**Bench analyzer for water tests**

**Who needs it**
- Water laboratories repeat the same few colour tests all day. By hand, this takes a technician's whole shift.
- We want a segmented continuous flow analyzer with three channels, each running one test, and an autosampler that feeds them.

**Samples**
- Tubes of 13 x 100 mm, at least 100 on board (2 kg), and at least 60 served in one unattended run.
- Some tests need differently preserved samples, so two tubes are drawn from at once. Probes and their lines weigh 0.05 kg.
- From tube to wash position in 5 s or less.

**Chemistry, per channel**
- Sample, air and up to three reagents, with about 2 ml of liquid a minute.
- Reaction at 95 °C; below 45 °C when measured.
- Reagents include acids and alkalis.

**Space and handling**
- Bench space 1,400 mm wide, 850 mm deep and 950 mm high under a shelf, with everything opened and plugged in.
- No item heavier than 25 kg to lift into place.

**Supply and safety**
- 230 V, at most 600 W in all; IEC 60320 C14 inlets; USB to the laboratory's computer.
- Electrical safety to IEC 61010-1.
- A spill of 500 ml inside a channel must not reach mains parts.
- The pump must stop when the user uncovers it.
- The user changes wearing fluid parts without tools.

**Volume and making**
- 150 systems a year.
- We work like any instrument maker: our own machining, sheet metal, plastics fabrication, printing and assembly, with suppliers for castings, mouldings, extrusions, forgings, springs, glass, optics and circuit boards.

**Design reasoning**

## What the bench and the chemistry fix

Three channels and a sampler share 1,400 mm, so a channel gets about 300 mm. The 25 kg limit decides how the instrument divides. The 500 ml spill decides what lies above what.

| Choice | Taken | Alternative | Why it loses |
|---|---|---|---|
| Division | three channel units and a sampler | one cabinet | three channels of about 22 kg make 66 kg |
| Mains parts | under a wet deck | beside the chemistry | each channel grows wider, and only a sealed upright wall keeps a spill out |
| Tubes | turning rack, swinging arm | square tray, X-Y arm | the tray is smaller, but needs two long guides above splashes |
| Tube squeeze | sprung platen | fixed gap | the squeeze is only 0.4 mm; 0.1 mm error in each tube wall takes half |

The channels stand at 312 mm pitch, and the row is 1,233 mm wide.

## Keeping acid off the mains

The deck is a stainless tray with rims 16 mm above its floor. Inside it measures about 260 x 535 mm, so it holds 260 x 535 x 16 = 2.2 litres before it overflows, and a welded pipe drains it. The openings for valve and wires stand 20 mm high, above the rims. Sloping rails close the slots beside the tray. The band's shelf reaches over the front rim and ends 12 mm inside it; a shelf that ended 2 mm short of the rim would shed liquid down the gap. Deck leads end in sealed M8 plugs on a raised box, and the nuts in the deck's floor have closed ends.

## A pump that closes every tube

Eight rollers of 10 mm run on a 60 mm circle, 45° apart. The platen's arc covers 91°, so at least two rollers close each tube at any moment. Only 1° is to spare, so the closing at the arc's ends is to be tested. Two tube walls measure 1.7 mm and are squeezed to 1.3 mm.

- **Flow:** a 0.9 mm bore holds 0.64 mm² x 221 mm = 0.14 ml a turn. At 3.5 rpm, four liquid tubes give 2 ml a minute, less roughly a tenth that the rollers displace; a slightly higher speed makes that up.
- **Pressing force:** four springs of 9.6 N/mm, squeezed about 4.3 mm, give 165 N.
- **Torque:** if the tubes drag with a third of that, 55 N x 35 mm = 1.9 N m. The 10:1 geared stepper is rated at 4.5 N m here, and the coupling at 5 N m.

A latch with a finger tab frees the lid, and the tubes unhook from two combs.

## Heat, then light

Heating 2 ml a minute from 20 to 95 °C takes 2/60 x 4.18 x 75 = 10 W; the cartridge gives 80 W. A glass coil surrounds the aluminium core, and a second coil cools the stream. The flow cell has a 30 mm light path. A 2 mm stop in front of the diode cuts stray light.

## Reaching tubes and wash with one arm

The post stands 200 mm from the rack's axis. Probes at 72 and 90 mm on the arm meet the rings at 128 and 110 mm, with 36 tubes each. Two spare places serve the inner rings of 28, after the probes are replugged. Four wells lie under the four places, so washing always happens at one arm angle.

The lift rises 120 mm. This takes the probe tips to 263 mm, 26 mm above the tube mouths.

| Axis | Needs | Has |
|---|---|---|
| Rack, 60°/s | 0.03 kg m² x 10.5 rad/s² = 0.3 N m | 1 N m; stepper, 5:1 belt |
| Lift, 100 mm/s | 1.1 kg x (9.8 + 1) = 12 N | 45 N; screw of 4 mm lead |
| Swing, 90°/s | about 0.01 N m plus wiper drag | 0.5 N m; stepper, 3:1 belt |

The rack turns on two 6002 bearings. The post has two 688 bearings in a carriage on 8 mm rods. No brake is fitted: the lift's weight turns the screw with at most 11 N x 4 / 2π = 7 N mm, which nut friction and motor detent must hold.

## Covers that open under a shelf

The hood hinges at the rear and opens 75°, with its lip at 857 mm. Open, two 20 N gas springs act 93 mm from the hinge: 2 x 20 x 0.093 = 3.7 N m. The hood then stands almost over its hinge, so this holds it open. They push on a stainless bar behind the hinges, so the thin plastic doesn't carry their force. A reed switch in series with the front button enables the pump's driver.

## Materials and processes at 150 systems a year

| Pieces | Material | Process and what it asks |
|---|---|---|
| Body, sampler wall, hatch | steel DC01, 1.2 mm | laser, bent or rolled where needed, powder coated; flanges stop short of rolled corners |
| Floors, bulkheads, fan bracket, lift sides | steel DC01, 2 mm | laser, bent where needed, zinc plated; clinch nuts |
| Deck, rails, hinge bar, latch | stainless 304 | laser, bent where needed; corner reliefs need sealing |
| Sampler top | aluminium 5052-H32 | laser, creased, powder coated |
| Pump plates, lift plates, carriage, photometer | aluminium 6061-T6 | milled, anodised |
| Rotor shaft, rollers, spindle, post | stainless 303 | turned |
| Arm block, catch roller | brass C360 | turned |
| Platen and combs; knob, probe holders | acetal | milled; turned |
| Hood | ABS | thermoformed, routed; 1.5° draft |
| Band, tower cover | ABS | injection moulded; 3 mm walls, draft |
| Window; manifold plate; wash station | acrylic | laser and draped; laser; milled |
| Rack discs; plinths | PVC; HDPE | routed |
| Coaming, hose duct, strut blocks, clamps | PA12 | printed from powder |

We buy motors, belts, bearings, pump tubes, glass, optics, valves, supplies, hinges and gas springs.

## Cables and hoses

The deck's loom drops into an open notch in the middle bulkhead. Reagent and waste lines leave unbroken through a gland on the left of the rear panel; mains enters on the right. The swing motor's cable hangs in a rolling U at about ten diameters' radius. Wash hoses cross the base's opening inside a duct whose ends drip outside a 12 mm coaming.

## Building and servicing

1. Chassis, supply and body go together first. The deck is lowered in with its loom tied; the band follows, because its shelf covers the deck's front rim.
2. The pump, built on the bench, goes onto rubber mounts. Manifold and photometer follow, then a leak test.
3. The hood is hung and then glazed. The control board goes in last, on the rear hatch.
4. In the sampler, the spindle and lift are built and wired first; tower and top then go on as one.

Through the rear hatch come the control board and the fan on its bracket. The tower's hatch reaches hoses, lead screw and swing belt.

## Check against the brief

| Target | Verdict |
|---|---|
| 1,400 x 850 x 950 mm | met without the sampler's guard: 1,233 wide; about 746 deep from rack edge to open hood; 857 high. With the guard, shut and open, to be checked |
| 25 kg an item | met by estimate: 22 kg a channel, 9 kg the sampler; to be weighed |
| 100 tubes, 60 a run | met: 128 and 72, as 36 pairs; the inner 56 need the probes replugged. The rack's floor carries 2 kg: at the hub's edge, 20 N x 69 mm / 570 mm³ = 2.4 MPa, and PVC yields near 50 |
| Two tubes at once | met: two probes, 18 mm apart; one feeds channels 1 and 2, the other channel 3, so a sample for all three tests takes two tubes |
| Tube to wash in 5 s | met by calculation: 1.2 + 1.0 + 1.2 s plus ramps; lift torque at 1,500 rpm to be tested |
| 2 ml a minute, three reagents | met by calculation; six tubes fitted, twelve places |
| Acids and alkalis | to be tested: acetal and stainless 304 stand brief, dilute drips, not strong acid left standing; the silicone pump tubes and sleeves are wetted all the time. Alkali attacks the pump's anodised plates, which need a resistant coating |
| 95 °C, then below 45 °C | heater power met; cooling estimated to below 40 °C, but still to be worked out for the warm air under the hood, then tested; the coil may need more turns |
| 600 W at 230 V | expected: 3 x 125 + 75 = 450 W, about 530 W with supply losses; to be measured |
| C14 and USB | met: a C14 inlet on each unit, a USB socket on the sampler |
| 500 ml spill | tray capacity met, 2.2 litres; but not met at the front corners, where the sample lines pass: they are open down to the floor. Each needs a sloping plate that drains into the tray, with the lines sealed where they pass it. The plate's front edge and its seal have to be worked out, because the body's wall falls there to the height of the tray's rims. Then the whole is to be tested |
| Pump stops when uncovered | met for the analysis pumps, through one switch; the wash pump's new head needs the guard's switch |
| Wearing parts changed without tools | met for the three analysis pumps' tubes; not for the wash hoses, which are clipped: they must run outside the tower on couplings that part by hand, and the wash pump needs a head whose tubes lift out by hand |
| IEC 61010-1 | not met until the front corners are closed, and rack and arm are guarded; then to be tested |
| 150 a year | not shown: hours and tool costs for 450 channels and 150 samplers are to be worked out; the tower cover's mould is the hardest tool to justify |

Weak spots, all open but the third:
- The deck relies on silicone at its corners, rear seam and four screw heads. The band's two screws need it over their heads too, because their wells open through the shelf in front of the rim. Above 6 mm of liquid, about 0.8 litres, the threads of two screws in its rear rim can seep too, so they need sealing as well. With its drain plugged, each deck must hold 500 ml of water before its channel is first plugged in.
- The arm is unguarded and there is no emergency stop. The probes can slip in their collars if they strike something. Rack, arm and wash pump need a clear guard that opens under the shelf, with a switch that cuts all three drives and that pump; that the raised lift then stays up is to be tested.
- The arm stands 303 mm above bearings 21 mm apart, so 0.02 mm of play becomes 0.3 mm; a probe has 3.8 mm on each side in its well.
- In a jam, the pump motor can reach 7 N m, above the coupling's rating. Its driver's current must be limited to stay below 5 N m, or a stronger coupling fitted.

The model that follows doesn't yet show the sampler's guard, the closed front corners, the new wash hoses or the wash pump's new head. Guard and corners hold up its release, because without them someone could be hurt. The hoses and the wash pump's new head hold it up too, because your brief asks for changes without tools.

design.py (build123d, millimetres) builds the pieces and their assembly, and ends with product, the parts list, where each made piece names the folder of its shop programs. Its other words: bodies: what moves as one, the first standing still; joins: how the copies of a body hold; joints: a tree, each at 0 in the pose drawn; stops: copies that meet at the end of a range; loops: pins that close a linkage; couples: gears, screws, belts and cables; cables: drawn only; order: each copy with the way it comes from, and how far; show: about six seconds of the product at work; beside: lies by the product; carries: the load of its use; yearly: how many are made in a year; spec: the ratings, loads, sizes and flows of such a product; drives: what moves each axis; tools: tool points with their payload. Part 1 of 6:

FILE: design.py
"""Continuous flow analyzer: three channels and a carousel sampler."""

import math
from bisect import bisect
from functools import cache

from build123d import *


# ---------------------------------------------------------------- sizes of all units
SHEET, SKIN = 2, 1.2  # chassis sheet; sheet of the outer walls
BEND = 2 * SHEET  # outer radius of a chassis bend
EDGE_BREAK = 0.3  # on the cut edges of walls and floors that a hand meets
FOOT_D, FOOT_H, FLOOR_Z = 26, 12, 24  # feet under the plinth; top of the floor
UNDER_FLOOR = FLOOR_Z - SHEET
PLINTH_IN, PLINTH_RING, PLINTH_EDGE, HEAD_ROOM, FLOOR_IN = 6, 24, 3.5, 9, 2
SILL, SILL_SCREW = 24, 16  # bottom flange of a wall and its screws, from the outside
FLANGE, FLANGE_SCREW = 20, 12  # chassis flanges and their screws, from the outer face
PANEL_HALF, PANEL_SCREW_X, REAR_OPENING = 120, 60, 100  # rear panels
BOW, CORNER = 900, 30
CLEAR = {3: 3.4, 4: 4.5, 5: 5.5, 6: 6.6}  # clearance holes to ISO 273
CLINCH = {3: 4.2, 4: 5.4, 5: 6.4, 6: 8.7}  # holes for self-clinching standoffs and nuts
PRESS, GLUE = 0.02, 0.04  # a hole that grips a dowel or a bearing is so much under, and one for retaining compound so much over
GROMMET_HOLE, SOCKET_HOLE, BUTTON_HOLE, GLAND_HOLE = 20, 12.4, 19.2, 20.2
LINE_D, HOSE_D, SLEEVE = 1.6, 6, 6  # liquid lines; wash hoses of bore 4; how far a sleeve grips at each end
UNION_HOLE, UNION_THREAD, FITTING_HEX, BARB_LONG, BARB_BORE = 6.2, 6, (11, 4), 10, 3
INLET_HOLE, INLET_EARS, INLET_DEEP = (47.4, 27.6), 20, 45  # IEC 60320 C14 inlet with fuse, filter and switch
BOOT_LAP, BOOT_LONG, BOOT_T, BOOT_GRIP = 20, 14, 2, 0.75  # a boot over its terminals, and how far it is stretched on each side
INLET_LEADS, MAINS_D = (18, 10, -14), 2.2  # live, neutral and earth
BOARD_T, BOARD_POST, BOARD_EDGE, PLUG_H = 1.6, 8, 5, 9
NEMA17, NEMA17_HOLES, NEMA17_PILOT, NEMA17_LONG = 42.3, 31, 22, 40  # NEMA 17 face
NEMA23, NEMA23_HOLES, NEMA23_PILOT = 57, 47.14, 38.1  # NEMA 23 face
KEY, KEY_LONG, KEY_SEAT, KEYWAY = 4, 8, 3.5, 7.8  # DIN 6885 key on a shaft of 12; seat and keyway from the axis
SWITCH_HOLES, SWITCH_H, FLAG_D = 19, 11, 2.5  # slotted optical switch, and the pin that breaks its beam

# ---------------------------------------------------------------- channel: x from its middle, y from its front
CHANNELS, PITCH = 3, 312
HALF, DEPTH, BOW_ANGLE, REAR_CORNER = 150, 618, 7.8, 28
REAR = DEPTH - SKIN  # outer face of the rear panel
SEAM_Z, SEAM_REAR_Z, GAP = 244, 282, 1.5
SEAM = [(-10, 187), (52, SEAM_Z, 60), (480, SEAM_Z, 450), (600, SEAM_REAR_Z, 60), (640, SEAM_REAR_Z)]
LEDGE_Y, LEDGE, PAD_X, PAD_Y = (100, 400), 14, 142.5, 118  # the flange that the hood closes on
MAGNET, MAGNET_Y, MAGNET_GAP = (20, 5), 150, 1  # in the hood, over that flange, with one pole face on the wall and the other toward the middle
REED, REED_X = (4, 20), 137  # the hood switch, beside the right magnet and clear of the hood's side play
REED_Y = MAGNET_Y + MAGNET[0] / 2  # its contact lies at the magnet's end, where the field runs along the reed
SILL_Y, SILL_SCREWS_Y = (50, 580), (130, 320, 500)
REAR_SCREWS = (110, (60, 200))
INSERT_X, INSERT_Z, INSERT_R, INSERT_T, INSERT_LAP = (-106, 38), (46, 82), 6, 3, 7
BUTTON_X, BUTTON_Z = 84, 66
PORT_Y, PORT_Z, PORT_D = 59, 177, 8
VENT_Y, VENT_Z, VENT_D, VENT_PITCH, VENT_SLOT = 428, 158, 98, 5.5, 2
ARCH_Y, ARCH_R, TOP = 445, 650, 418  # crest and radius of the hood's arch
HOOD_T, HOOD_EDGE, HOOD_HEEL = 3.5, 28, 64
HOOD_DRAFT = 1.5
LIP = [(0, 21), (60, 22), (110, 24.5), (128, 27.5), (142, 35), (154, 44)]  # front edge of the hood, from above
WINDOW_HALF, WINDOW_Y, WINDOW_R, WINDOW_T, WINDOW_GAP = 107, (79, 443), 24, 3, 0.7
FRAME_LAP, FRAME_T, FRAME_BUTT, BOND = 9, 2, 0.5, 0.05  # frame under the window's edge; bond line
BAND_TOP, BAND_LEAN, BAND_T, BAND_GAP = 260, 22, 3, 0.6
BAND_DRAFT, BAND_ROOT = 1, BAND_T / 2  # draft of the sides, and radius of the inside corners
BAND_FLANK, BAND_END = (145, 3.5), (41, 6)  # behind the hood's cheeks: the flank's x at the seam and the end face's y at the top, each with its lean
RECESS_HALF, RECESS_Z, RECESS_DEEP = 46, 244, 40
FEET = [(-104, 66), (104, 66), (-116, 560), (116, 560)]

# Chassis
DECK_Z, DECK_HALF, DECK_FRONT, DECK_RIM = 217, 132, 76, 18
UNDER_DECK = DECK_Z - SHEET
BULKHEAD_HALF, FRONT_WALL, MID_WALL, FRONT_FLANGE = 124, 100, 372, 46
BAND_SCREWS, SHELF_HALF, SHELF_REAR = [(x, 62) for x in (-90, 90)], 108, DECK_FRONT + 14  # the shelf sheds into the deck, well past its front rim
FRONT_DECK_SCREWS = [(x, FRONT_WALL - 11) for x in (-110, 110)]
MID_DECK_SCREWS = [(x, MID_WALL - 10) for x in (-110, 110)]
RIM_SCREWS = [(x, UNDER_DECK + 10) for x in (-PANEL_SCREW_X, PANEL_SCREW_X)]
RAIL_GAP, RAIL_SLOPE, RAIL_TAB, RAIL_SCREW_X, RAIL_SCREWS_Y = 0.5, 12, 16, 120, (140, 270, 430, 575)  # drip rails, from the walls into the deck
RAIL_X, RAIL_Y, RAIL_Z = DECK_HALF - SHEET - RAIL_GAP, (DECK_FRONT + BEND + 1, REAR - 4), UNDER_DECK + DECK_RIM + 1
DECK_GAP, DECK_SEAL = 2.8, (4, 8)  # a rail squeezes the foam strip on the wall to this gap
FRONT_GROMMET, NOTCH_X, NOTCH_HALF, NOTCH_Z, NOTCH_R, TRIM_T, TRIM_LIP = (60, 60), 48, 20, 172, 10, 1.5, 4  # the loom's notch in the middle bulkhead
STANDPIPE_D, STANDPIPE_H, STANDPIPE_BORE, STANDPIPE_SPIGOT = 48, 20, 26, 30  # the deck's openings stand higher than its rims
PLUG_BOX, PLUG_BOX_SIZE, PLUG_BOX_ROOF, PLUG_BOX_LAND, PLUG_BOX_TOP = (63, 329), (84, 44), 6, 5, DECK_Z + STANDPIPE_H
DECK_PLUGS, DECK_PLUG_PITCH = ("index", "leak", "motor", "hood", "detector", "lamp", "thermometer", "heater"), 20  # front row, rear row
M8, M8_DEEP, M8_HIGH = 8, 12, 32  # IEC 61076-2-104 sockets and plugs
SUPPLY, SUPPLY_SIZE, SUPPLY_HOLES = (0, 470), (215, 115, 30), (150, 50)
CONTROL_SIZE, CONTROL_POST = (140, 100), 12
CONTROL_PLUGS = {"motor": (-48, 42), "valve": (-30, 42), "index": (-16, 42), "leak": (-2, 42), "lamp": (14, 42), "hood": (24.5, 42), "detector": (40, 42),
                 "supply": (-52, -41), "heater": (-36, -41), "fan": (-21, -42), "thermometer": (-8, -42), "button": (10, -42), "link in": (30, -42), "link out": (48, -42)}
FAN_X, FAN_SIDE, FAN_T, FAN_HOLES, FAN_SCREW_RISE = 98, 80, 25, 71.5, 30  # 80 mm fan
INLET, EARTH_STUD, SOCKETS = (65, 57), (20, 60), [(-40, 57), (-10, 57)]  # mains on the right of the rear panel, liquids on the left
GLAND, GLAND_WAYS = (-82, 249), 5  # three reagents and two wastes
DRAIN, DRAIN_PIPE, DRAIN_BEND, DRAIN_Z, DRAIN_STUB = (-84, 580), (12, 1.5), 24, 169, 18
HATCH, HATCH_OPENING, HATCH_LAP, HATCH_SCREW = (20, 149), (148, 106), (4, 12), (72, 59)  # it carries the control board, and the fan comes out through its opening
HATCH_SCREWS = [(HATCH[0] + u * HATCH_SCREW[0], HATCH[1] + v * HATCH_SCREW[1]) for u in (-1, 1) for v in (-1, 1)]
HATCH_SLOTS = [(HATCH[0] + 46 * u, HATCH[1] + 8 * (k - 3.5)) for u in (-1, 0, 1) for k in range(8)]
FLOOR_DRAIN, LEAK_SENSOR, LEAK_STRIP, SAMPLE_SPLITTER = (0, 170), (16, 120), (8, 480), (-20, 134)
LINE_CLIP_Y, LINE_CLIP_Z = (110, 310), 200  # on the first channel's left wall
HINGE_X, HINGE_Y, HINGE_Z, HINGE_HOLES, HINGE_REACH, LEAF_T = 62, REAR + 4.5, SEAM_REAR_Z + GAP / 2, 22, 14, 2
HOOD_OPEN, HINGE_BAR_T, HINGE_BAR_H, HINGE_BAR_BEND, HINGE_BAR_RAMP = 75, 5, 18, 12, (30, 58)  # outer radius of its bends; its legs rise between these distances from its back
STRUT_LOW, STRUT_HIGH, STRUT_EYE, STRUT_PIN, STRUT_EAR = (318, 245), (523, 303), 6, 6, (28, 18)  # a gas spring on each side, from a bracket on the deck to a leg of the hinge bar
STRUT_BRACKET_X, STRUT_SCREWS = 2 - RAIL_X, [(-111, STRUT_LOW[0] + v) for v in (-8, 8)]
STRUT_FACE = STRUT_BRACKET_X + SHEET + 1  # the bracket and a washer
STRUT_X = STRUT_FACE + STRUT_EYE / 2
STRUT_BLOCK, STRUT_BLOCK_FACE = (STRUT_HIGH[0] + 20, STRUT_HIGH[1]), STRUT_FACE - HINGE_BAR_T  # ties a leg to the hood's side

# Pump: x along the rotor from its middle, y and z from its axis
PUMP = (-78, 230, 277)
CHEEK_IN, CHEEK_OUT, CHEEK_HALF = 36, 46, 56
PUMP_FOOT, PUMP_BASE_T, PUMP_BASE_END, PUMP_BASE_HALF, MOUNT_H = -42, 8, 165, 72, 10
MOUNTS = [(x, y) for y in (-64, 64) for x in (-38, 155)]
CHEEK_FIXING, MOTOR_FIXING = (40, 22), (26, 13)  # screws and dowels, to each side of the axis
DOWEL_SLIP = 4.05
SHAFT_D, SHAFT_MID_D, SHAFT_END, PUMP_BEARING = 12, 18, 75, (12, 28, 8)  # 6001
ROTOR_IN, ROTOR_T, ROTOR_D, END_PLAY = 28, 6, 76, 0.1
ROLLERS, ROLLER_CIRCLE, ROLLER_D, ROLLER_BEARING = 8, 60, 10, (4, 9, 4)  # 684
TUBE_D, TUBE_BORE, TUBE_SQUEEZED, TUBE_WRAP, TUBE_PITCH, TUBE_PLACES = 2.6, 0.9, 1.3, 52, 4.5, 12
PLATEN_R = (ROLLER_CIRCLE + ROLLER_D) / 2 + TUBE_SQUEEZED
TUBE_R = PLATEN_R - TUBE_D / 2 + 0.2  # the soft tube is drawn round, a little into the platen
TUBES_X = [(k - (TUBE_PLACES - 1) / 2) * TUBE_PITCH for k in range(TUBE_PLACES)]
COMB_AT, COMB_T, COMB_SPAN, COMB_SCREWS, TUBE_TAIL = 42, 8, (19, 39), (24, 34), 56  # along the tube; from the axis
PLATEN_HALF, PLATEN_WIDE, PLATEN_TOP, PLATEN_ARC, PLATEN_SCREWS = 34, 27, 44, (54, 37), [(x, y) for y in (-24, 24) for x in (-18, 18)]
SPRING_D, SPRING_WIRE, SPRING_COILS, SPRING_FREE = 9, 1.2, 4, 14.5
PLATEN_FLOAT, SPOT_FACE = 0.8, 10  # the platen's screw heads stand so far clear of the latched lid
LID_Z, LID_T, LID_HALF, LID_PIVOT, LID_HEEL, LID_OPEN = 54, 10, 35, 45, 15, 110
PIVOT_Z = LID_Z + LID_T / 2
PUMP_ROD_D, CLIP_GROOVE, CATCH_DROP, CATCH_ROLLER_D, STOP_PIN_AT = 6, 5, 22, 10, 12
LATCH_T, LATCH_OPEN, LATCH_PIN_D, LATCH_PLAY, FORK_HALF = 5, 30, 4, 0.3, 10
LATCH_TAB, HOOK_ANGLE = (40, 30), 4  # the tab's end, before and under the pivot; the hook lies so far past centre
INDEX_X, INDEX_D, INDEX_T, INDEX_SLOT = 59.5, 74, 2, 4
COUPLING_X, MOTOR_X, MOTOR_PLATE_T, MOTOR_PLATE_HALF, MOTOR_SHAFT_D = (62, 92), 102, 8, 33, 10
COUPLING_SCREWS, COUPLING_SEAT = [(9, 4), (9, 26)], 4

# Manifold
VALVE, VALVE_D, VALVE_EARS, VALVE_Z = (-30, 338), 25, 18, DECK_Z + STANDPIPE_H
MANIFOLD_X, MANIFOLD_Y, MANIFOLD_WING, MANIFOLD_T, MANIFOLD_POST = (-106, 116), (374, 508), (30, 602), 8, 10  # the wing carries the heater
MANIFOLD_Z = DECK_Z + MANIFOLD_POST + MANIFOLD_T
MANIFOLD_POSTS = [(-96, 404), (96, 404), (-96, 496), (106, 592)]
COIL_ROWS, COIL_X, COIL_R, COIL_GLASS, COIL_PITCH, COIL_TURNS, COIL_RISE, CLIP_SPAN = (404, 434, 464), 15, 8, 3.2, 6, 10.5, 14, 40
COOLER, COOLER_TURNS, COOLER_CLIP_SPAN = (35, 494), 20.5, 80  # at 2 ml a minute it takes the stream from 95 to under 40 C
TEE_X, TEE_RISE, TEE_REACH, FERRULE_NUT = -62, 8, 13, 6
AIR_TEE, DEBUBBLER = (TEE_X, 382), (TEE_X, COOLER[1])
HEATER, HEATER_D, HEATER_H, HEATER_POST, HEATER_POST_R = (72, 556), 50, 90, 20, 17
JACKET_D, JACKET_H, JACKET_ROOF, HEATER_LEG_ANGLES = 76, 124, 8, (255, 285)
CARTRIDGE_AT, THERMOMETER_AT, CUTOUT_AT, CUTOUT_HOLES, CARTRIDGE_D, CARTRIDGE_LONG = (-8, 0), (-6, 15), (12, 0), 24, 10, 50
OPTIC_LONG, OPTIC_HALF, OPTIC_Z, OPTIC_POST, BEAM_D, STOP_D = 120, 20, (-20, 16), 20, 6, 2
PHOTOMETER = (-108, 542, DECK_Z + OPTIC_POST - OPTIC_Z[0])  # the lamp end of the beam; all of it stands higher than the deck's rims
LENS_D, LENS_T, LENS_SEAT, LAMP_SCREW_X, DIODE_D, DIODE_DEEP = 12.7, 3, 22, 8, 9.2, 9  # half-inch optics
SPLITTER_X, SPLITTER, CELL_X, CELL, CELL_PORTS, CELL_BORE = 35, 10, 75, (42, 14, 20), (60, 90), 1.5  # flow cell of 30 light path
OPTIC_SCREWS, OPTIC_LID_X, OPTIC_LID_SCREWS = [(x, y) for y in (-14, 14) for x in (6, 115)], (23, 106), [(46, 14), (98, -14)]
DETECTOR, DETECTOR_SIZE, DETECTOR_POST, SHIELD_H = (62, -2), (72, 34), 5, 22
DETECTOR_POSTS = [(DETECTOR[0] + way * (DETECTOR_SIZE[0] / 2 - 4), DETECTOR[1] - 11) for way in (-1, 1)]
DETECTOR_PLUGS = {"sample": (-22, 10.5), "control": (0, 10.5), "reference": (22, 10.5)}
SHIELD_X, SHIELD_SCREWS = (22, 102), [(x, -12) for x in (15, 109)]

# ---------------------------------------------------------------- sampler: x from its middle
SAMPLER_X = -316
BASE_HALF, BASE_FRONT, BASE_DEPTH, BASE_TOP = 143, 10, 466, 124
BASE_BOW_ANGLE, BASE_REAR_CORNER = 7.35, 20  # rear corners
BASE_REAR, UNDER_TOP = BASE_DEPTH - SKIN, BASE_TOP - SHEET
FACET_Y, FACET_ANGLE = 51, 33  # crease and slope of the dark top
TOP_GAP, TOP_SEAL = 1.4, (2, 8)  # a foam strip inside the rim is squeezed to this gap
BASE_SILL_Y, BASE_SILL_SCREWS_Y = (60, 436), (110, 370)
BASE_REAR_SCREWS = (110, (45, 105))
BASE_FEET = [(-96, 72), (96, 72), (-108, 420), (108, 420)]
BASE_BUTTON_X, BASE_BUTTON_Z = 82, 69
TOWER_HALF, TOWER_Y, TOWER_TOP, TOWER_EDGE, TOWER_CORNER, TOWER_T = 128, (348, 458), 310, 14, 18, 3
TOWER_DRAFT, TOWER_MID = 0.6, 217  # the walls have their sizes at this height
NOSE_R, NOSE_TOP, NOSE_EDGE = 45, 306, 6
NOSE_ROOT = TOWER_T / 2  # radius between nose and front wall
WEDGE, WEDGE_T = [(343, BASE_TOP), (425, BASE_TOP), (378, 272, 2), (361, 272, 2), (343, 224)], 4  # dark wedge on each side of the tower
EYE_ANGLE, EYE_Z, EYE, EYE_BARREL = 47, 295, (18, 8), 7
WASH_PUMP, WASH_PUMP_SIDE, WASH_PUMP_LONG, WASH_PUMP_MOTOR = (76, 267), 52, 75, 32
WASH_X, WASH_STEP, WASH_FRONT, WASH_Z, WASH_BEVEL = (-134, -61), -92, (293, 276), (130, 222), (10, 16)

CAROUSEL_Y, POST_Y = 128, 328
DISC_D, DISC_T, DISC_Z = 276, 4, (133, 153, 199)
RINGS = ((128, 36), (110, 36), (92, 28), (74, 28))  # radius and number of holes
TUBE_HOLE = 13.5  # for tubes of 13 x 100
SPACER_R, SPACER_START, SPACER_D, COLUMN_D = 45, 15, 7, 42
RACK_TOP = DISC_Z[2] + DISC_T
KNOB_D, KNOB_H, KNOB_NECK, KNOB_THREAD = 50, 22, 30, 10
KNOB_SPIGOT, KNOB_DEEP, KNOB_GROOVE = (20, 19), 22, (19, 1.3, 2)  # a circlip DIN 471 20 makes the knob the rack's handle
POST_D, POST_END_D = 10, 8
BLOCK_D, BLOCK_Z, BLOCK_SOCKET, BLOCK_SCREW_Z = 27, (399, 427), 9, 403.5
ARM_D, ARM_Z, ARM_END, FLAT = 10, 416, (-134, 13), 0.5
ARM_PIN, ARM_PIN_X, LINE_TIE_X, LINE_EYE = (3, 24), -9, -34, 7.5  # a dowel sets the probes plumb, and a tie takes the pull of their lines
PROBE_R, SPARE_PROBE_R = (72, 90), (108, 126)  # spare places, for the inner rings
PROBE_D, PROBE_Z, HOLDER_D, HOLDER_Z = 2.4, (143, 436), 4, (402, 427)
PROBE_BORE, PROBE_FERRULE, PROBE_COLLAR = 1, 3.2, (5.4, 4)  # a silicone collar under the arm: across, stretched on the holder, and its grip on the probe
HOLDER_HOLE, HOLDER_STEP = 5.2, 415  # the collar reaches so far up into the arm's hole, and grips it
BUSH_D, BUSH_T, BUSH_LONG, WIPER, WIPER_LIP = 54, 3, 16, (14, 3), 2
BUSH_THREAD, BUSH_NECK, BUSH_FLOAT, BUSH_WASHER = 19, (22, TOWER_T + 0.2), 4, (36, 2)  # the bush floats in the tower, and follows the post

# Inside the sampler
PILLARS, PILLAR_D = [(way * x, y) for x, y in ((45, 74), (106, 188), (100, 378), (94, 436)) for way in (-1, 1)], 10  # the last four carry the tower
TOP_FLANGE, TOP_FLANGE_Y = 16, (70, 436)
TOP_OPENING = [(-68, 448, 8), (-68, 351, 6), (-34, 351, 4), (-34, 294, 30), (34, 294, 30), (34, 351, 4), (62, 351, 6), (62, 448, 8)]
COAMING_T, COAMING_H, COAMING_FLANGE = 2, 12, 4
TOWER_BLOCK, TOWER_SCREW_X = (20, 15, 10), 100
TOWER_OPENING, TOWER_HATCH_LAP, TOWER_PLUG = (72, (146, 284)), (12, 6), (38, 244)
WASH_PUMP_SCREWS = [(WASH_PUMP[0] + u, WASH_PUMP[1] + u) for u in (-20, 20)]
WASH_PUMP_BARBS = [(WASH_PUMP[0] + 23, WASH_PUMP[1] + v) for v in (8, -2, -22, -12)]  # two outlets, two inlets, all on the side away from the top's opening
DUCT_HALF, DUCT_Y, DUCT, DUCT_T, DRIP_LIP, TOWER_WEEP = 80, 414, (20, 12), 1.5, (2, 3), (82, 129)  # a duct takes the hoses over that opening; a hole lets leaks out
WELL_D, WELL_FLOOR, WASH_SOLE = 10, 139, 3
BASIN_X, BASIN_Y, BASIN_WIDE, BASIN_Z, WEIR, RUNNEL, RUNNEL_BOW = (-124, -72), 311, 12, 180, 6, 5, 10
WASH_INLET_Z, WASH_DRAIN, WASH_SCREWS, RING_SEAT = 146, (-99, 186), [(-102, 208), (-68, 168)], (9.6, 1.2)  # seats for O-rings 6 x 1.5
SMALL_SUPPLY, SMALL_SUPPLY_SIZE, SMALL_SUPPLY_HOLES = (-66, 262), (97, 99, 30), (0, 55)
SAMPLER_BOARD, SAMPLER_SIZE = (52, 258), (120, 110)
SAMPLER_PLUGS = {"carousel motor": (-26, -47), "carousel home": (-6, -47), "button": (36, -47), "supply": (-48, -38),
                 "lift motor": (-44, 47), "swing motor": (-27, 47), "lift home": (-11, 47), "swing home": (3, 47), "status lamp": (17, 47), "wash pump": (30, 47), "link": (43, 47), "usb": (53, 24)}
BASE_INLET, BASE_EARTH_STUD, BASE_SOCKETS, BASE_VENT_X = (-45, 57), (0, 60), [(30, 55), (58, 55)], 30
UNIONS = [(100, 150), (100, 168), (WASH_DRAIN[0], 160)]  # in the tower's rear wall: two for wash water, one for the drain
SPINDLE_BEARING, HOUSING_D, HOUSING_TOP, HOUSING_FLANGE, HOUSING_BOLT_R = (15, 32, 9), 42, 72, (66, 6), 27  # 6002
SPINDLE_COLLAR, SPINDLE_TOP, SPINDLE_FLAG_Z, SPINDLE_FLAG_R = (19, 5), 195, 104, 44
BELT_PITCH, BELT_WIDE, BELT_T, PULLEY_WIDE, PULLEY_HUB = 2, 6, 0.5, 7, 7  # GT2
MOTOR_TEETH, CAROUSEL_TEETH, SWING_TEETH = 20, 100, 60
PULLEY_HUBS = {MOTOR_TEETH: 16, CAROUSEL_TEETH: 28, SWING_TEETH: 20}
CAROUSEL_CENTRES, SWING_CENTRES = 86.2, 89.1  # for belts of 300 and 260
SWING_BELT_ANGLE = 100  # the belt passes between lead screw and left rod, and is looped round neither
CAROUSEL_BELT_Z = HOUSING_TOP + SPINDLE_COLLAR[1] + PULLEY_WIDE / 2
MOTOR_Z, STAND_HALF, STAND_FOOT = 68, 27, 18  # face of the carousel and lift motors
HUB_D, HUB_Z, HUB_SKIRT_D, HUB_SEAT_Z, HUB_TOP, HUB_KEY_Z = 68, 126, 52, 130, 147, 139
HUB_SPIGOT, HUB_LAND, HUB_GROOVE = (26, 20), 1.5, (10, 1.25)  # a short land under a taper, so that the rack can't jam; groove for an E-clip DIN 6799 10
DRIVE_PIN_R, DRIVE_PIN_ANGLE, SIGHT_HOLE, COLUMN_BORE = 29.5, 125, 6, 30
COLLAR_D, COLLAR_HOLE, COLLAR_TOP = 48, 40, 129
LIFT, SWING = 120, 90
SCREW_X, SCREW_Y, SCREW_LEAD, ROD_X, ROD_D, ROD_SEAT = 12, 50, 4, 32, 8, 5  # from the post
PLATE_HALF, PLATE_Y, PLATE_T, SIDE_SCREWS_Y, SIDE_FOOT_SCREWS_Y = 47, (26, 74), 8, (40, 60), (36, 64)
BUFFER_H, CARRIAGE_T, WING_T, WING_X, WING_END, LOBE_HALF = 24, 26, 6, 10, 114, 22
CARRIAGE_Z = MOTOR_Z + PLATE_T + BUFFER_H
CARRIAGE_TOP = CARRIAGE_Z + CARRIAGE_T
LIFT_TOP_Z = CARRIAGE_TOP + LIFT + BUFFER_H
ROD_LONG = LIFT_TOP_Z - MOTOR_Z - PLATE_T + 2 * ROD_SEAT
POST_BEARING, BUSHING, NUT_HOLES = (8, 16, 5), (8, 15, 24), 16  # 688; LM8UU
SWING_BELT_Z = CARRIAGE_Z - 1 - PULLEY_HUB - PULLEY_WIDE / 2
LIFT_SWITCH, SWING_FLAG_Z, SWING_STRIP_SCREWS = (34, 69), 146, (108, 119)
CABLE_CLIP_Y, CABLE_CLIP_Z, LEAD_CLIP, MOTOR_CLIP = 54, (130, 226), (-11, 46), (84, 127)
CLAMP_SIDE, CLAMP_T, CLAMP_SCREW, CLAMP_PINCH = 16, 6, 4, 0.3  # clamps at both ends of the rolling loop
FIXED_CLAMP, MOVING_CLAMP = (46, 208), (WING_END - CLAMP_SIDE / 2, 142)
LOOP_X, LOOP_CABLES = -PLATE_HALF - SHEET - CLAMP_T, ((3.5, 4.6), (2.2, -4.6))  # motor cable and switch lead: across, and outward from a clamp's middle


# ---------------------------------------------------------------- features
# Sketch coordinates are (x, y) across Z, (y, z) across X and (x, z) across Y.
# An outline is a list of corners (u, v) or (u, v, radius).
ADD, CUT, KEEP = Mode.ADD, Mode.SUBTRACT, Mode.INTERSECT
WAYS = {"X": (1, 0, 0), "Y": (0, 1, 0), "Z": (0, 0, 1)}


def across(axis, at):
    return {"X": Plane.YZ.offset(at), "Y": Plane.XZ.offset(-at), "Z": Plane.XY.offset(at)}[axis]


def line_through(corners, closed=False):
    """Straight lines from corner to corner, rounded where a corner has a radius."""
    spots, ends, edges = [Vector(*c[:2]) for c in corners], [], []
    for k, (c, p) in enumerate(zip(corners, spots)):
        if len(c) < 3 or not c[2]:
            ends.append((p, None, p))
            continue
        back, on = (spots[k - 1] - p).normalized(), (spots[(k + 1) % len(spots)] - p).normalized()
        half = math.acos(back.dot(on)) / 2
        leg, crown = c[2] / math.tan(half), c[2] / math.sin(half) - c[2]
        ends.append((p + back * leg, p + (back + on).normalized() * crown, p + on * leg))
    for k, (a, middle, b) in enumerate(ends):
        if middle is not None:
            edges.append(Edge.make_three_point_arc(a, middle, b))
        if (closed or k < len(ends) - 1) and ((ahead := ends[(k + 1) % len(ends)][0]) - b).length > 1e-5:
            edges.append(Edge.make_line(b, ahead))
    return Wire(edges)


def inset(corners, by, closed=False):
    """The same corners, moved to the left of their run."""
    spots, out = [Vector(*c[:2]) for c in corners], []
    for k, (c, p) in enumerate(zip(corners, spots)):
        before = (p - spots[k - 1] if k or closed else spots[1] - p).normalized()
        after = (spots[(k + 1) % len(spots)] - p).normalized() if closed or k < len(spots) - 1 else before
        q = p + Vector(0, 0, 1).cross(before + after) * (by / (1 + before.dot(after)))
        out.append((q.X, q.Y, c[2] - by * math.copysign(1, before.cross(after).Z)) if len(c) > 2 else (q.X, q.Y))
    return out


def prism(axis, a, b, corners, mode=ADD):
    with BuildSketch(across(axis, a)) as outline:
        add(Face(line_through(corners, closed=True)))
    extrude(outline.sketch, b - a, dir=WAYS[axis], mode=mode)


def slab(axis, a, b, u, v, r=0, mode=ADD):
    prism(axis, a, b, [(u[0], v[0], r), (u[1], v[0], r), (u[1], v[1], r), (u[0], v[1], r)], mode)


def rounds(axis, a, b, d, at=((0, 0),), mode=ADD):
    with BuildSketch(across(axis, a)) as circles:
        with Locations(*at):
            Circle(d / 2)
    extrude(circles.sketch, b - a, dir=WAYS[axis], mode=mode)


def holes(axis, a, b, d, at=((0, 0),)):
    rounds(axis, a, b, d, at, CUT)


def slots(axis, a, b, length, width, at, angle=0):
    with BuildSketch(across(axis, a)) as openings:
        with Locations(*at):
            SlotOverall(length, width, rotation=angle)
    extrude(openings.sketch, b - a, dir=WAYS[axis], mode=CUT)


def turned(profile, axis="Z", at=(0, 0), mode=ADD):
    """A body of revolution from corners (diameter, place along the axis)."""
    origin = {"X": (0, *at), "Y": (at[0], 0, at[1]), "Z": (*at, 0)}[axis]
    side = Vector(WAYS["Y" if axis == "X" else "X"])
    with BuildSketch(Plane(origin, x_dir=side, z_dir=side.cross(Vector(WAYS[axis])))) as section:
        add(Face(line_through([(c[0] / 2, *c[1:]) for c in profile], closed=True)))
    revolve(section.sketch, Axis(origin, WAYS[axis]), mode=mode)


def seat(axis, mouth, floor, d, at=((0, 0),), lead=0.4):
    """A bore with a lead-in chamfer at its mouth."""
    step = math.copysign(lead, floor - mouth)
    for spot in at:
        turned([(0, mouth), (d + 2 * lead, mouth), (d, mouth + step), (d, floor), (0, floor)], axis, spot, CUT)


def drilled(axis, mouth, floor, d, at=((0, 0),)):
    """A blind hole that ends in the drill's point."""
    for spot in at:
        turned([(0, mouth), (d, mouth), (d, floor), (0, floor + math.copysign(0.3 * d, floor - mouth))], axis, spot, CUT)


def groove(z, d, wide):
    """Turned into a shaft along z, down to a diameter."""
    turned([(d, z), (2 * d, z), (2 * d, z + wide), (d, z + wide)], mode=CUT)


def folded(axis, a, b, path, t):
    """Sheet of thickness t, to the left of a path with rounded bends."""
    prism(axis, a, b, [*path, *inset(path, t)[::-1]])


def height(profile):
    """z as a function of y along a side profile."""
    spots = sorted((p.X, p.Y) for p in line_through(profile).positions([k / 1500 for k in range(1501)]))

    def z(y):
        k = min(max(bisect(spots, (y,)), 1), len(spots) - 1)
        (y0, z0), (y1, z1) = spots[k - 1], spots[k]
        return z0 + (z1 - z0) * (y - y0) / (y1 - y0)
    return z


def beyond_rim(plan, z, inward, outward, rise):
    """All that lies above (or below) a rim which runs along a plan at height z(y), square to the wall."""
    path, rails = line_through(plan), ([], [])
    for edge in path.order_edges():
        count = max(round(edge.length / (6 if edge.length < 60 else 16)), 1)
        for k in range(count) if edge.length > 4 else ():
            spot, way = edge.position_at((k + 0.5) / count), edge.tangent_at((k + 0.5) / count)
            for rail, by in zip(rails, (inward, -outward)):
                rail.append(Vector(spot.X - way.Y * by, spot.Y + way.X * by, z(spot.Y)))
    steps = [0]
    for a, b in zip(rails[1], rails[1][1:]):
        steps.append(steps[-1] + (b - a).length)
    return Solid.extrude(Face.make_surface_from_curves(*(Edge.make_spline(rail, parameters=steps) for rail in rails)), (0, 0, rise))


def grid(us, vs):
    return [(u, v) for v in vs for u in us]


def moved(spots, by):
    return [(u + by[0], v + by[1]) for u, v in spots]


def square(side, u=0, v=0):
    return grid((u - side / 2, u + side / 2), (v - side / 2, v + side / 2))


def polar(r, angle, u=0, v=0):
    return (u + r * math.cos(math.radians(angle)), v + r * math.sin(math.radians(angle)))


def ring(r, count, start=0, u=0, v=0):
    return [polar(r, start + k * 360 / count, u, v) for k in range(count)]


def pair(u):
    return (-u, u)


def bowed_plan(half, front, rear, bow, angle, corner, rear_corner, opening):
    """A wall from the left of its rear opening, round a bowed front, to the right."""
    apex = front - bow * (1 / math.cos(math.radians(angle)) - 1)
    shoulder = apex + half * math.tan(math.radians(angle))
    return [(-opening, rear), (-half, rear, rear_corner), (-half, shoulder, corner), (0, apex, bow), (half, shoulder, corner), (half, rear, rear_corner), (opening, rear)]


# ---------------------------------------------------------------- outlines
PLAN = bowed_plan(HALF, 0, DEPTH, BOW, BOW_ANGLE, CORNER, REAR_CORNER, REAR_OPENING)
BASE_PLAN = bowed_plan(BASE_HALF, BASE_FRONT, BASE_DEPTH, BOW, BASE_BOW_ANGLE, CORNER, BASE_REAR_CORNER, REAR_OPENING)
FACET_SLOPE = math.tan(math.radians(FACET_ANGLE))
BASE_RIM = [(0, BASE_TOP - FACET_Y * FACET_SLOPE), (FACET_Y, BASE_TOP, 10), (BASE_DEPTH + 10, BASE_TOP)]
ARCH_Z = TOP - ARCH_R
HOOD_LEAN = math.tan(math.radians(HOOD_DRAFT))
WINDOW_ANGLES = [math.degrees(math.acos((y - ARCH_Y) / ARCH_R)) for y in WINDOW_Y]
HINGE_SCREWS_X = [x + u for x in pair(HINGE_X) for u in pair(HINGE_HOLES / 2)]
HOOD_HINGE = Pos(0, HINGE_Y, HINGE_Z) * Rot(HOOD_DRAFT, 0, 0)  # the hinge's axis, leaning with the hood's rear wall
HOOD_SCREWS = [HOOD_HINGE * Pos(x, REAR + LEAF_T - HINGE_Y, HINGE_REACH) * Rot(-90, 0, 0) for x in HINGE_SCREWS_X]
HINGE_BAR_PLACE = HOOD_HINGE * Pos(0, REAR - HOOD_T - HINGE_Y, HINGE_REACH) * Rot(90, 0, 0)


def within(plan, by):
    return inset(plan[1:-1], by, closed=True)


def on_bow(x, z, front=0):
    """The place on a bowed front wall, with z pointing out of it."""
    return Pos(0, front + BOW, z) * Rot(0, 0, math.degrees(math.asin(x / BOW))) * Pos(0, -BOW, 0) * Rot(90, 0, 0)


def sill_screws(half, ys):
    return grid(pair(half - SILL_SCREW), ys)


def flange_screws(face, way):
    return grid(pair(PANEL_SCREW_X), [face + way * FLANGE_SCREW])


def supply_screws(at, span):
    return grid(sorted({at[0] - span[0] / 2, at[0] + span[0] / 2}), (at[1] - span[1] / 2, at[1] + span[1] / 2))


def board_posts(size, at=(0, 0)):
    return grid(*([c + way * (side / 2 - BOARD_EDGE) for way in (-1, 1)] for c, side in zip(at, size)))


def cut_edges(sheet_faces, t):
    """The edges between the two faces of a sheet and its narrow, cut sides."""
    round_sides = [e for f in sheet_faces if f.area < 0.6 * t * f.outer_wire().length for e in f.edges()]
    return [e for e in round_sides if round_sides.count(e) == 1]


def wall(plan, rim, half, sill_y, screws_y, rear_screws, button, brushed):
    """What both outer walls share: the rolled sheet, its rim, sills and holes."""
    rear = plan[0][1]
    folded("Z", FLOOR_Z, TOP, plan, SKIN)
    ends = [(plan[0][0] + 12, rear), *plan[1:-1], (plan[-1][0] - 12, rear)]
    add(beyond_rim(ends, height(rim), 4, 3, TOP), mode=CUT)
    slab("Z", FLOOR_Z, FLOOR_Z + 5, pair(half + 1), (sill_y[0] - 2, sill_y[1] + 2), mode=CUT)
    folded("Y", *sill_y, [(-half, FLOOR_Z + 6), (-half, FLOOR_Z, 2 * SKIN), (SILL - half, FLOOR_Z)], SKIN)
    folded("Y", *sill_y, [(half - SILL, FLOOR_Z), (half, FLOOR_Z, 2 * SKIN), (half, FLOOR_Z + 6)], SKIN)
    if brushed:
        chamfer(cut_edges(faces(), SKIN), EDGE_BREAK)
    holes("Z", FLOOR_Z, FLOOR_Z + SKIN, CLINCH[4], sill_screws(half, screws_y))
    holes("Y", rear - SKIN, rear, CLEAR[4], grid(pair(rear_screws[0]), rear_screws[1]))
    with Locations(button):
        Cylinder(BUTTON_HOLE / 2, 10, mode=CUT)


# ---------------------------------------------------------------- channel: covers
def make_body(brushed=True):
    with BuildPart() as body:
        wall(PLAN, SEAM, HALF, SILL_Y, SILL_SCREWS_Y, REAR_SCREWS, on_bow(BUTTON_X, BUTTON_Z), brushed)
        slab("Z", SEAM_Z - 3, SEAM_Z + 1, pair(HALF + 1), (LEDGE_Y[0] - 1.5, LEDGE_Y[1] + 1.5), mode=CUT)
        folded("Y", *LEDGE_Y, [(LEDGE - HALF, SEAM_Z), (-HALF, SEAM_Z, 2 * SKIN), (-HALF, SEAM_Z - 5)], SKIN)
        folded("Y", *LEDGE_Y, [(HALF, SEAM_Z - 5), (HALF, SEAM_Z, 2 * SKIN), (HALF - LEDGE, SEAM_Z)], SKIN)
        slab("Y", -1, 20, INSERT_X, INSERT_Z, INSERT_R, CUT)
        if brushed:
            chamfer(body.edges(Select.NEW), EDGE_BREAK)
        holes("X", -HALF, HALF, PORT_D, [(PORT_Y, PORT_Z)])
        rows = int(VENT_D / 2 / VENT_PITCH)
        for rise in (k * VENT_PITCH for k in range(-rows, rows + 1)):
            slots("X", HALF - SKIN, HALF, round(math.sqrt(VENT_D ** 2 - 4 * rise ** 2)), VENT_SLOT, [(VENT_Y, VENT_Z + rise)])
    return body.part


def make_insert():
    """Tinted pane behind the low opening, draped to the bow."""
    edges = [math.degrees(math.asin(x / BOW)) for x in (INSERT_X[0] - INSERT_LAP, INSERT_X[1] + INSERT_LAP)]
    outer = BOW - SKIN - BOND
    with BuildPart() as pane:
        with BuildSketch(Plane((0, BOW, 0), x_dir=(*polar(1, edges[0] - 90), 0), z_dir=(*polar(1, edges[0] - 180), 0))):
            with Locations((outer - INSERT_T / 2, sum(INSERT_Z) / 2)):
                Rectangle(INSERT_T, INSERT_Z[1] - INSERT_Z[0] + 2 * INSERT_LAP)
        revolve(axis=Axis((0, BOW, 0), WAYS["Z"]), revolution_arc=edges[1] - edges[0])
    return pane.part


@cache
def hood_skin(under):
    """The solid form of the hood, a depth under its outer face."""
    r, top, low = ARCH_R - under, TOP - under, 140
    start = polar(r, 136, ARCH_Y, ARCH_Z)
    rear = [(REAR - under - (z - SEAM_REAR_Z - GAP) * HOOD_LEAN, z) for z in (top, low)]
    side = [(HALF - under - (z - SEAM_Z - GAP) * HOOD_LEAN, z) for z in (low - 10, TOP + 10)]
    with BuildPart() as skin:
        with BuildSketch(Plane.YZ):
            with BuildLine():
                RadiusArc(start, (ARCH_Y, top), r)
                add(line_through([(ARCH_Y, top), (*rear[0], HOOD_HEEL - under), rear[1], (start[0], low), start]))
            make_face()
        extrude(amount=HALF + 10, both=True)
        prism("Y", -60, DEPTH + 20, [*side, *((-x, z) for x, z in side[::-1])], KEEP)
        fillet([e for e in skin.edges() if abs(e.center().X) > WINDOW_HALF and e.center().Z > low + 10 and e.center().Y > 0], HOOD_EDGE - under)
    return skin.part


def lip_line(back=0):
    return Edge.make_spline([Vector(x, y + back) for x, y in [*((-x, y) for x, y in LIP[:0:-1]), *LIP]])


def before_lip(back=0):
    """All that lies in front of the hood's lip."""
    (x, y), far = LIP[-1], -80
    with BuildPart() as space:
        with BuildSketch():
            with BuildLine():
                add(lip_line(back))
                Polyline((x, y + back), (x, far), (-x, far), (-x, y + back))
            make_face()
        extrude(amount=TOP)
    return space.part


def window_opening():
    """The opening seen from above: its front corners are foreshortened by the arch."""
    half, r = WINDOW_HALF + WINDOW_GAP, WINDOW_R + WINDOW_GAP
    front, rear = WINDOW_Y[0] - WINDOW_GAP, WINDOW_Y[1] + WINDOW_GAP
    with BuildSketch(across("Z", SEAM_Z + 20)) as opening:
        add(Face(line_through([(-half, front, r * 0.86), (half, front, r * 0.86), (half, rear, r), (-half, rear, r)], closed=True)))
    return opening.sketch


def make_hood():
    with BuildPart() as hood:
        add(hood_skin(0))
        add(hood_skin(HOOD_T), mode=CUT)
        prism("X", -HALF - 10, HALF + 10, [(-80, 0), (SEAM[-1][0], 0), *inset(SEAM, GAP)[::-1], (-80, SEAM[0][1])], CUT)
        add(before_lip(), mode=CUT)
        extrude(window_opening(), TOP, mode=CUT)
        with Locations(*HOOD_SCREWS):
            Cylinder(CLEAR[4] / 2, 4 * HOOD_T, mode=CUT)
    return hood.part


def draped(under, t, grow, mode=ADD):
    """Sheet that lies on the arch: the window's outline, grown all round."""
    r = ARCH_R - under
    rear, front = WINDOW_ANGLES[1] - math.degrees(grow / r), WINDOW_ANGLES[0] + math.degrees(grow / r)
    with BuildPart() as pane:
        with BuildSketch(Plane((0, ARCH_Y, ARCH_Z), x_dir=WAYS["X"], z_dir=(0, *polar(1, rear - 90)))):
            with Locations((0, t / 2 - r)):
                Rectangle(2 * (WINDOW_HALF + grow), t)
        revolve(axis=Axis((0, ARCH_Y, ARCH_Z), WAYS["X"]), revolution_arc=front - rear)
        fillet([e for e in pane.edges() if abs(e.length - t) < 0.01], WINDOW_R + grow)
    add(pane.part, mode=mode)


def make_window():
    with BuildPart() as window:
        draped(HOOD_T - WINDOW_T, WINDOW_T, 0)
    return window.part


def make_window_frame():
    """One half; the two nest in the sheet, and butt in the middle of the hood"""
    with BuildPart() as frame:
        draped(HOOD_T + BOND, FRAME_T, FRAME_LAP)
        draped(HOOD_T - 1, FRAME_T + 3, -FRAME_LAP, CUT)
        slab("Z", SEAM_Z, TOP, (-HALF, FRAME_BUTT / 2), (0, DEPTH), mode=CUT)
    return frame.part


def leaning(under):
    """The band's form, a depth under its face: it leans back from the body's bow to the hood's lip."""
    foot = height(SEAM)(0)
    with BuildPart() as form:
        for z in (foot - 14, BAND_TOP - under):
            half, front = HALF + (SEAM_Z - 6 - z) * math.tan(math.radians(BAND_DRAFT)), (z - foot) * BAND_LEAN / (BAND_TOP - foot)
            with BuildSketch(across("Z", z)):
                add(Face(line_through(within(bowed_plan(half, front, 2 * FRONT_WALL, BOW, BOW_ANGLE, CORNER, CORNER, 0), under), closed=True)))
        loft(ruled=True)
    return form.part


def band_hollows(grow):
    """The grip recess and the wells of two screws."""
    half, low, top = RECESS_HALF + grow, RECESS_Z - grow, BAND_TOP + 5
    with BuildPart() as hollows:
        prism("Y", -10, DEPTH, [(-half - 0.3, top), (-half, low + 6, 6 + grow), (0, low - 2, 180), (half, low + 6, 6 + grow), (half + 0.3, top)])
        prism("X", *pair(HALF), [(-10, low - 5), (RECESS_DEEP + grow - 0.5, low - 5), (RECESS_DEEP + grow, top), (-10, top)], KEEP)
        fillet(hollows.faces().sort_by(Axis.Y)[-1].edges().sort_by(Axis.Z)[:-1], BAND_ROOT + grow)
        for at in BAND_SCREWS:
            turned([(0, UNDER_DECK + BAND_T - grow), (10 + 2 * grow, UNDER_DECK + BAND_T - grow, 1), (12 + 2 * grow, top), (0, top)], at=at)
    return hollows.part


@cache
def band_form():
    """All that lies under the band's upper faces."""
    flank = [(BAND_FLANK[0] + (SEAM_Z - z) * math.tan(math.radians(BAND_FLANK[1])), z) for z in (SEAM_Z - 90, TOP)]
    with BuildPart() as hood:
        slab("Z", SEAM_Z - 6, TOP, pair(HALF + 3), (0, 2 * FRONT_WALL + 5))
        add(hood_skin(HOOD_T + 1), mode=CUT)
    with BuildPart() as form:
        add(leaning(0))
        prism("Y", -FRONT_WALL, DEPTH, [*flank, *((-x, z) for x, z in flank[::-1])], KEEP)
        add(hood.part, mode=CUT)
        add(band_hollows(0), mode=CUT)
        fillet([e for e in form.edges().group_by(Axis.Z)[-1] if e.is_closed], BAND_ROOT + BAND_T)
    return form.part


def behind_band():
    """All that lies behind the band's two end faces, beside its shelf."""
    low = SEAM_Z - 90
    heel = BAND_END[0] - (BAND_TOP - low) * math.tan(math.radians(BAND_END[1]))
    with BuildPart() as space:
        prism("X", SHELF_HALF, 2 * HALF, [(heel, low), (DEPTH, low), (DEPTH, BAND_TOP), (BAND_END[0], BAND_TOP)])
        fillet(space.faces().sort_by(Axis.X)[0].edges().sort_by(Axis.Y)[0], BAND_T)
        mirror(about=Plane.YZ)
    return space.part


def make_band():
    """Its top runs on under the hood and over the deck's front rim. Two wells reach down to the front bulkhead.
    The screw heads in them are sealed with silicone, which isn't drawn"""
    with BuildPart() as inside:
        add(leaning(BAND_T))
        fillet(inside.edges().group_by(Axis.Z)[-1], BAND_ROOT)
        add(band_hollows(BAND_T), mode=CUT)
        fillet(inside.edges(Select.NEW), BAND_ROOT)
    with BuildPart() as band:
        add(band_form())
        add(inside.part, mode=CUT)
        slab("Z", 0, TOP, pair(2 * HALF), (SHELF_REAR, DEPTH), mode=CUT)
        add(behind_band(), mode=CUT)
        add(beyond_rim([(-HALF, 90), *PLAN[2:-2], (HALF, 90)], lambda y, z=height(SEAM): z(y) + BAND_GAP, 14, 8, -70), mode=CUT)
        holes("Z", UNDER_DECK, UNDER_DECK + BAND_T, CLEAR[4], BAND_SCREWS)
    return band.part


def plinth(plan, feet, screws):
    with BuildPart() as frame:
        prism("Z", FOOT_H, UNDER_FLOOR, within(plan, PLINTH_IN))
        chamfer(frame.edges().group_by(Axis.Z)[0], PLINTH_EDGE)
        half, (front, rear) = plan[-2][0], (feet[0][1], feet[-1][1])
        slab("Z", FOOT_H, UNDER_FLOOR, pair(half - PLINTH_IN - PLINTH_RING), (front + FOOT_D / 2, rear - FOOT_D / 2), 14, CUT)
        holes("Z", FOOT_H, UNDER_FLOOR, CLEAR[6], feet)
        holes("Z", FOOT_H, UNDER_FLOOR, HEAD_ROOM, screws)
    return frame.part


def make_plinth():
    return plinth(PLAN, FEET, sill_screws(HALF, SILL_SCREWS_Y) + flange_screws(REAR, -1))

# ---------------------------------------------------------------- sampler: covers
def make_sampler_plinth():
    return plinth(BASE_PLAN, BASE_FEET, sill_screws(BASE_HALF, BASE_SILL_SCREWS_Y) + flange_screws(BASE_REAR, -1) + PILLARS[:2] + PILLARS[-2:])


def make_sampler_wall(brushed=True):
    with BuildPart() as base:
        wall(BASE_PLAN, BASE_RIM, BASE_HALF, BASE_SILL_Y, BASE_SILL_SCREWS_Y, BASE_REAR_SCREWS, on_bow(BASE_BUTTON_X, BASE_BUTTON_Z, BASE_FRONT), brushed)
    return base.part


def inside_rim(by):
    """The inside of the sampler's wall and rear panel, moved inward."""
    panel = [(side * PANEL_HALF, y) for side in (1, -1) for y in (BASE_REAR, BASE_REAR - SHEET)[::side]]
    return inset([*within(BASE_PLAN, SKIN), *panel], by, closed=True)


def make_sampler_top():
    """Dark sheet inside the white rim, creased down toward the front. Its side flanges stiffen it, and their reliefs are sealed with silicone"""
    outline, (start, crease, _), half = inside_rim(TOP_GAP), BASE_RIM, BASE_HALF - SKIN - TOP_GAP
    leg = crease[2] * math.tan(math.radians(FACET_ANGLE / 2))
    with BuildPart() as top:
        folded("X", -BASE_HALF, BASE_HALF, [(BASE_DEPTH, BASE_TOP), crease, start], SHEET)
        with BuildPart(mode=KEEP):
            prism("Z", FLOOR_Z, BASE_TOP + 1, outline)
            slab("Z", FLOOR_Z, BASE_TOP + 1, pair(half), (0, FACET_Y + leg))
        with BuildSketch(Plane((0, FACET_Y, BASE_TOP + 1 / math.cos(math.radians(FACET_ANGLE))), x_dir=WAYS["X"], z_dir=(0, -FACET_SLOPE, 1))):
            with Locations((0, -50 - leg)):
                Rectangle(2 * BASE_HALF, 100)
            add(scale(Pos(0, -FACET_Y - SHEET * FACET_SLOPE / 2) * Face(line_through(outline, closed=True)), (1, math.hypot(1, FACET_SLOPE), 1), about=(0, 0, 0), mode=Mode.PRIVATE), mode=CUT)
        extrude(amount=-SHEET - 2, mode=CUT)
        for side in (-1, 1):
            slab("Z", UNDER_TOP, BASE_TOP, sorted((side * (half - BEND - 1), side * BASE_HALF)), (TOP_FLANGE_Y[0] - SHEET, TOP_FLANGE_Y[1] + SHEET), mode=CUT)
            folded("Y", *TOP_FLANGE_Y, [(side * half, BASE_TOP - TOP_FLANGE), (side * half, BASE_TOP, BEND), (side * (half - 2 * BEND), BASE_TOP)][::side], SHEET)
        prism("Z", UNDER_TOP, BASE_TOP, TOP_OPENING, CUT)
        holes("Z", UNDER_TOP, BASE_TOP, COLLAR_HOLE + 0.4, [(0, CAROUSEL_Y)])
        holes("Z", UNDER_TOP, BASE_TOP, CLEAR[4], PILLARS + TOWER_BOSSES)
    return top.part


def make_top_seal():
    with BuildPart() as seal:
        prism("X", *pair(BASE_HALF), [*BASE_RIM, *inset(BASE_RIM, -TOP_SEAL[1])[::-1]])
        prism("Z", FLOOR_Z, BASE_TOP + 1, inside_rim(0), KEEP)
        prism("Z", FLOOR_Z, BASE_TOP + 1, inside_rim(TOP_SEAL[0]), CUT)
    return seal.part


def make_coaming():
    """Bonded into the top's opening, inside the tower: spills and leaks stay out of the base"""
    low = UNDER_TOP - COAMING_T
    with BuildPart() as coaming:
        prism("Z", low, UNDER_TOP, inset(TOP_OPENING, 0.2 - COAMING_FLANGE, closed=True))
        prism("Z", low, BASE_TOP + COAMING_H, inset(TOP_OPENING, 0.2, closed=True))
        prism("Z", low, BASE_TOP + COAMING_H, inset(TOP_OPENING, 0.2 + COAMING_T, closed=True), CUT)
    return coaming.part


WASH_PORTS = [(-PROBE_R[1], WASH_INLET_Z), (-SPARE_PROBE_R[0], WASH_INLET_Z), WASH_DRAIN]
TOWER_LEAN = math.tan(math.radians(TOWER_DRAFT))
EYE_PLACE = Pos(0, POST_Y, EYE_Z) * Rot(0, 0, EYE_ANGLE) * Pos(0, (EYE_Z - TOWER_MID) * TOWER_LEAN - NOSE_R, 0) * Rot(90, 0, 0)
ON_TOWER, BEHIND_TOWER = (Pos(0, y, TOWER_MID) * Rot(way * TOWER_DRAFT, 0, 0) * Pos(0, -y, -TOWER_MID) for y, way in zip(TOWER_Y, (-1, 1)))  # lean with its front and rear wall
TOWER_HATCH_SCREWS = grid(pair(TOWER_OPENING[0] + TOWER_HATCH_LAP[0] / 2), TOWER_OPENING[1])
TOWER_FOOT = TOWER_T - (TOWER_MID - BASE_TOP - TOWER_BLOCK[2]) * TOWER_LEAN + BOND
TOWER_BOSSES = grid(pair(TOWER_SCREW_X), (round(TOWER_Y[0] + TOWER_FOOT + TOWER_BLOCK[1] / 2, 1), round(TOWER_Y[1] - TOWER_FOOT - TOWER_BLOCK[1] / 2, 1)))


@cache
def tower_form(under):
    """The solid form of the tower, a depth under its outer face."""
    by = under - (TOWER_MID - BASE_TOP) * TOWER_LEAN
    r, front = NOSE_R - by, POST_Y - NOSE_R + by

    def drafted(corners, top, edge):
        with BuildPart() as form:
            with BuildSketch(across("Z", BASE_TOP)):
                add(Face(line_through(corners, closed=True)))
            extrude(amount=top - under - BASE_TOP, taper=TOWER_DRAFT)
            fillet([e for e in form.edges().group_by(Axis.Z)[-1] if len(corners[0]) > 2 or e.center().Y < POST_Y + r - 5], edge - under)
        return form.part

    with BuildPart() as tower:
        add(drafted([(x, y, TOWER_CORNER - by) for x, y in inset([(-TOWER_HALF, TOWER_Y[0]), (TOWER_HALF, TOWER_Y[0]), (TOWER_HALF, TOWER_Y[1]), (-TOWER_HALF, TOWER_Y[1])], by, True)], TOWER_TOP, TOWER_EDGE))
        add(drafted([(-r, POST_Y + r), (-r, front, r), (r, front, r), (r, POST_Y + r)], NOSE_TOP, NOSE_EDGE))
        fillet([e for e in tower.edges(Select.NEW) if e.center().Z > BASE_TOP + 1], NOSE_ROOT + under)
    return tower.part


def bush_recess():
    return revolved([(0, NOSE_TOP), (BUSH_D + BUSH_FLOAT, NOSE_TOP), (BUSH_D + BUSH_FLOAT + 0.4, TOWER_TOP), (0, TOWER_TOP)], (0, POST_Y))


def tower_opening(to):
    """In the rear wall; it leads to hoses, plug, lead screw and swing belt"""
    with BuildPart() as opening:
        slab("Y", TOWER_Y[1] - 2 * TOWER_T, to, pair(TOWER_OPENING[0]), TOWER_OPENING[1], 8)
    return opening.part
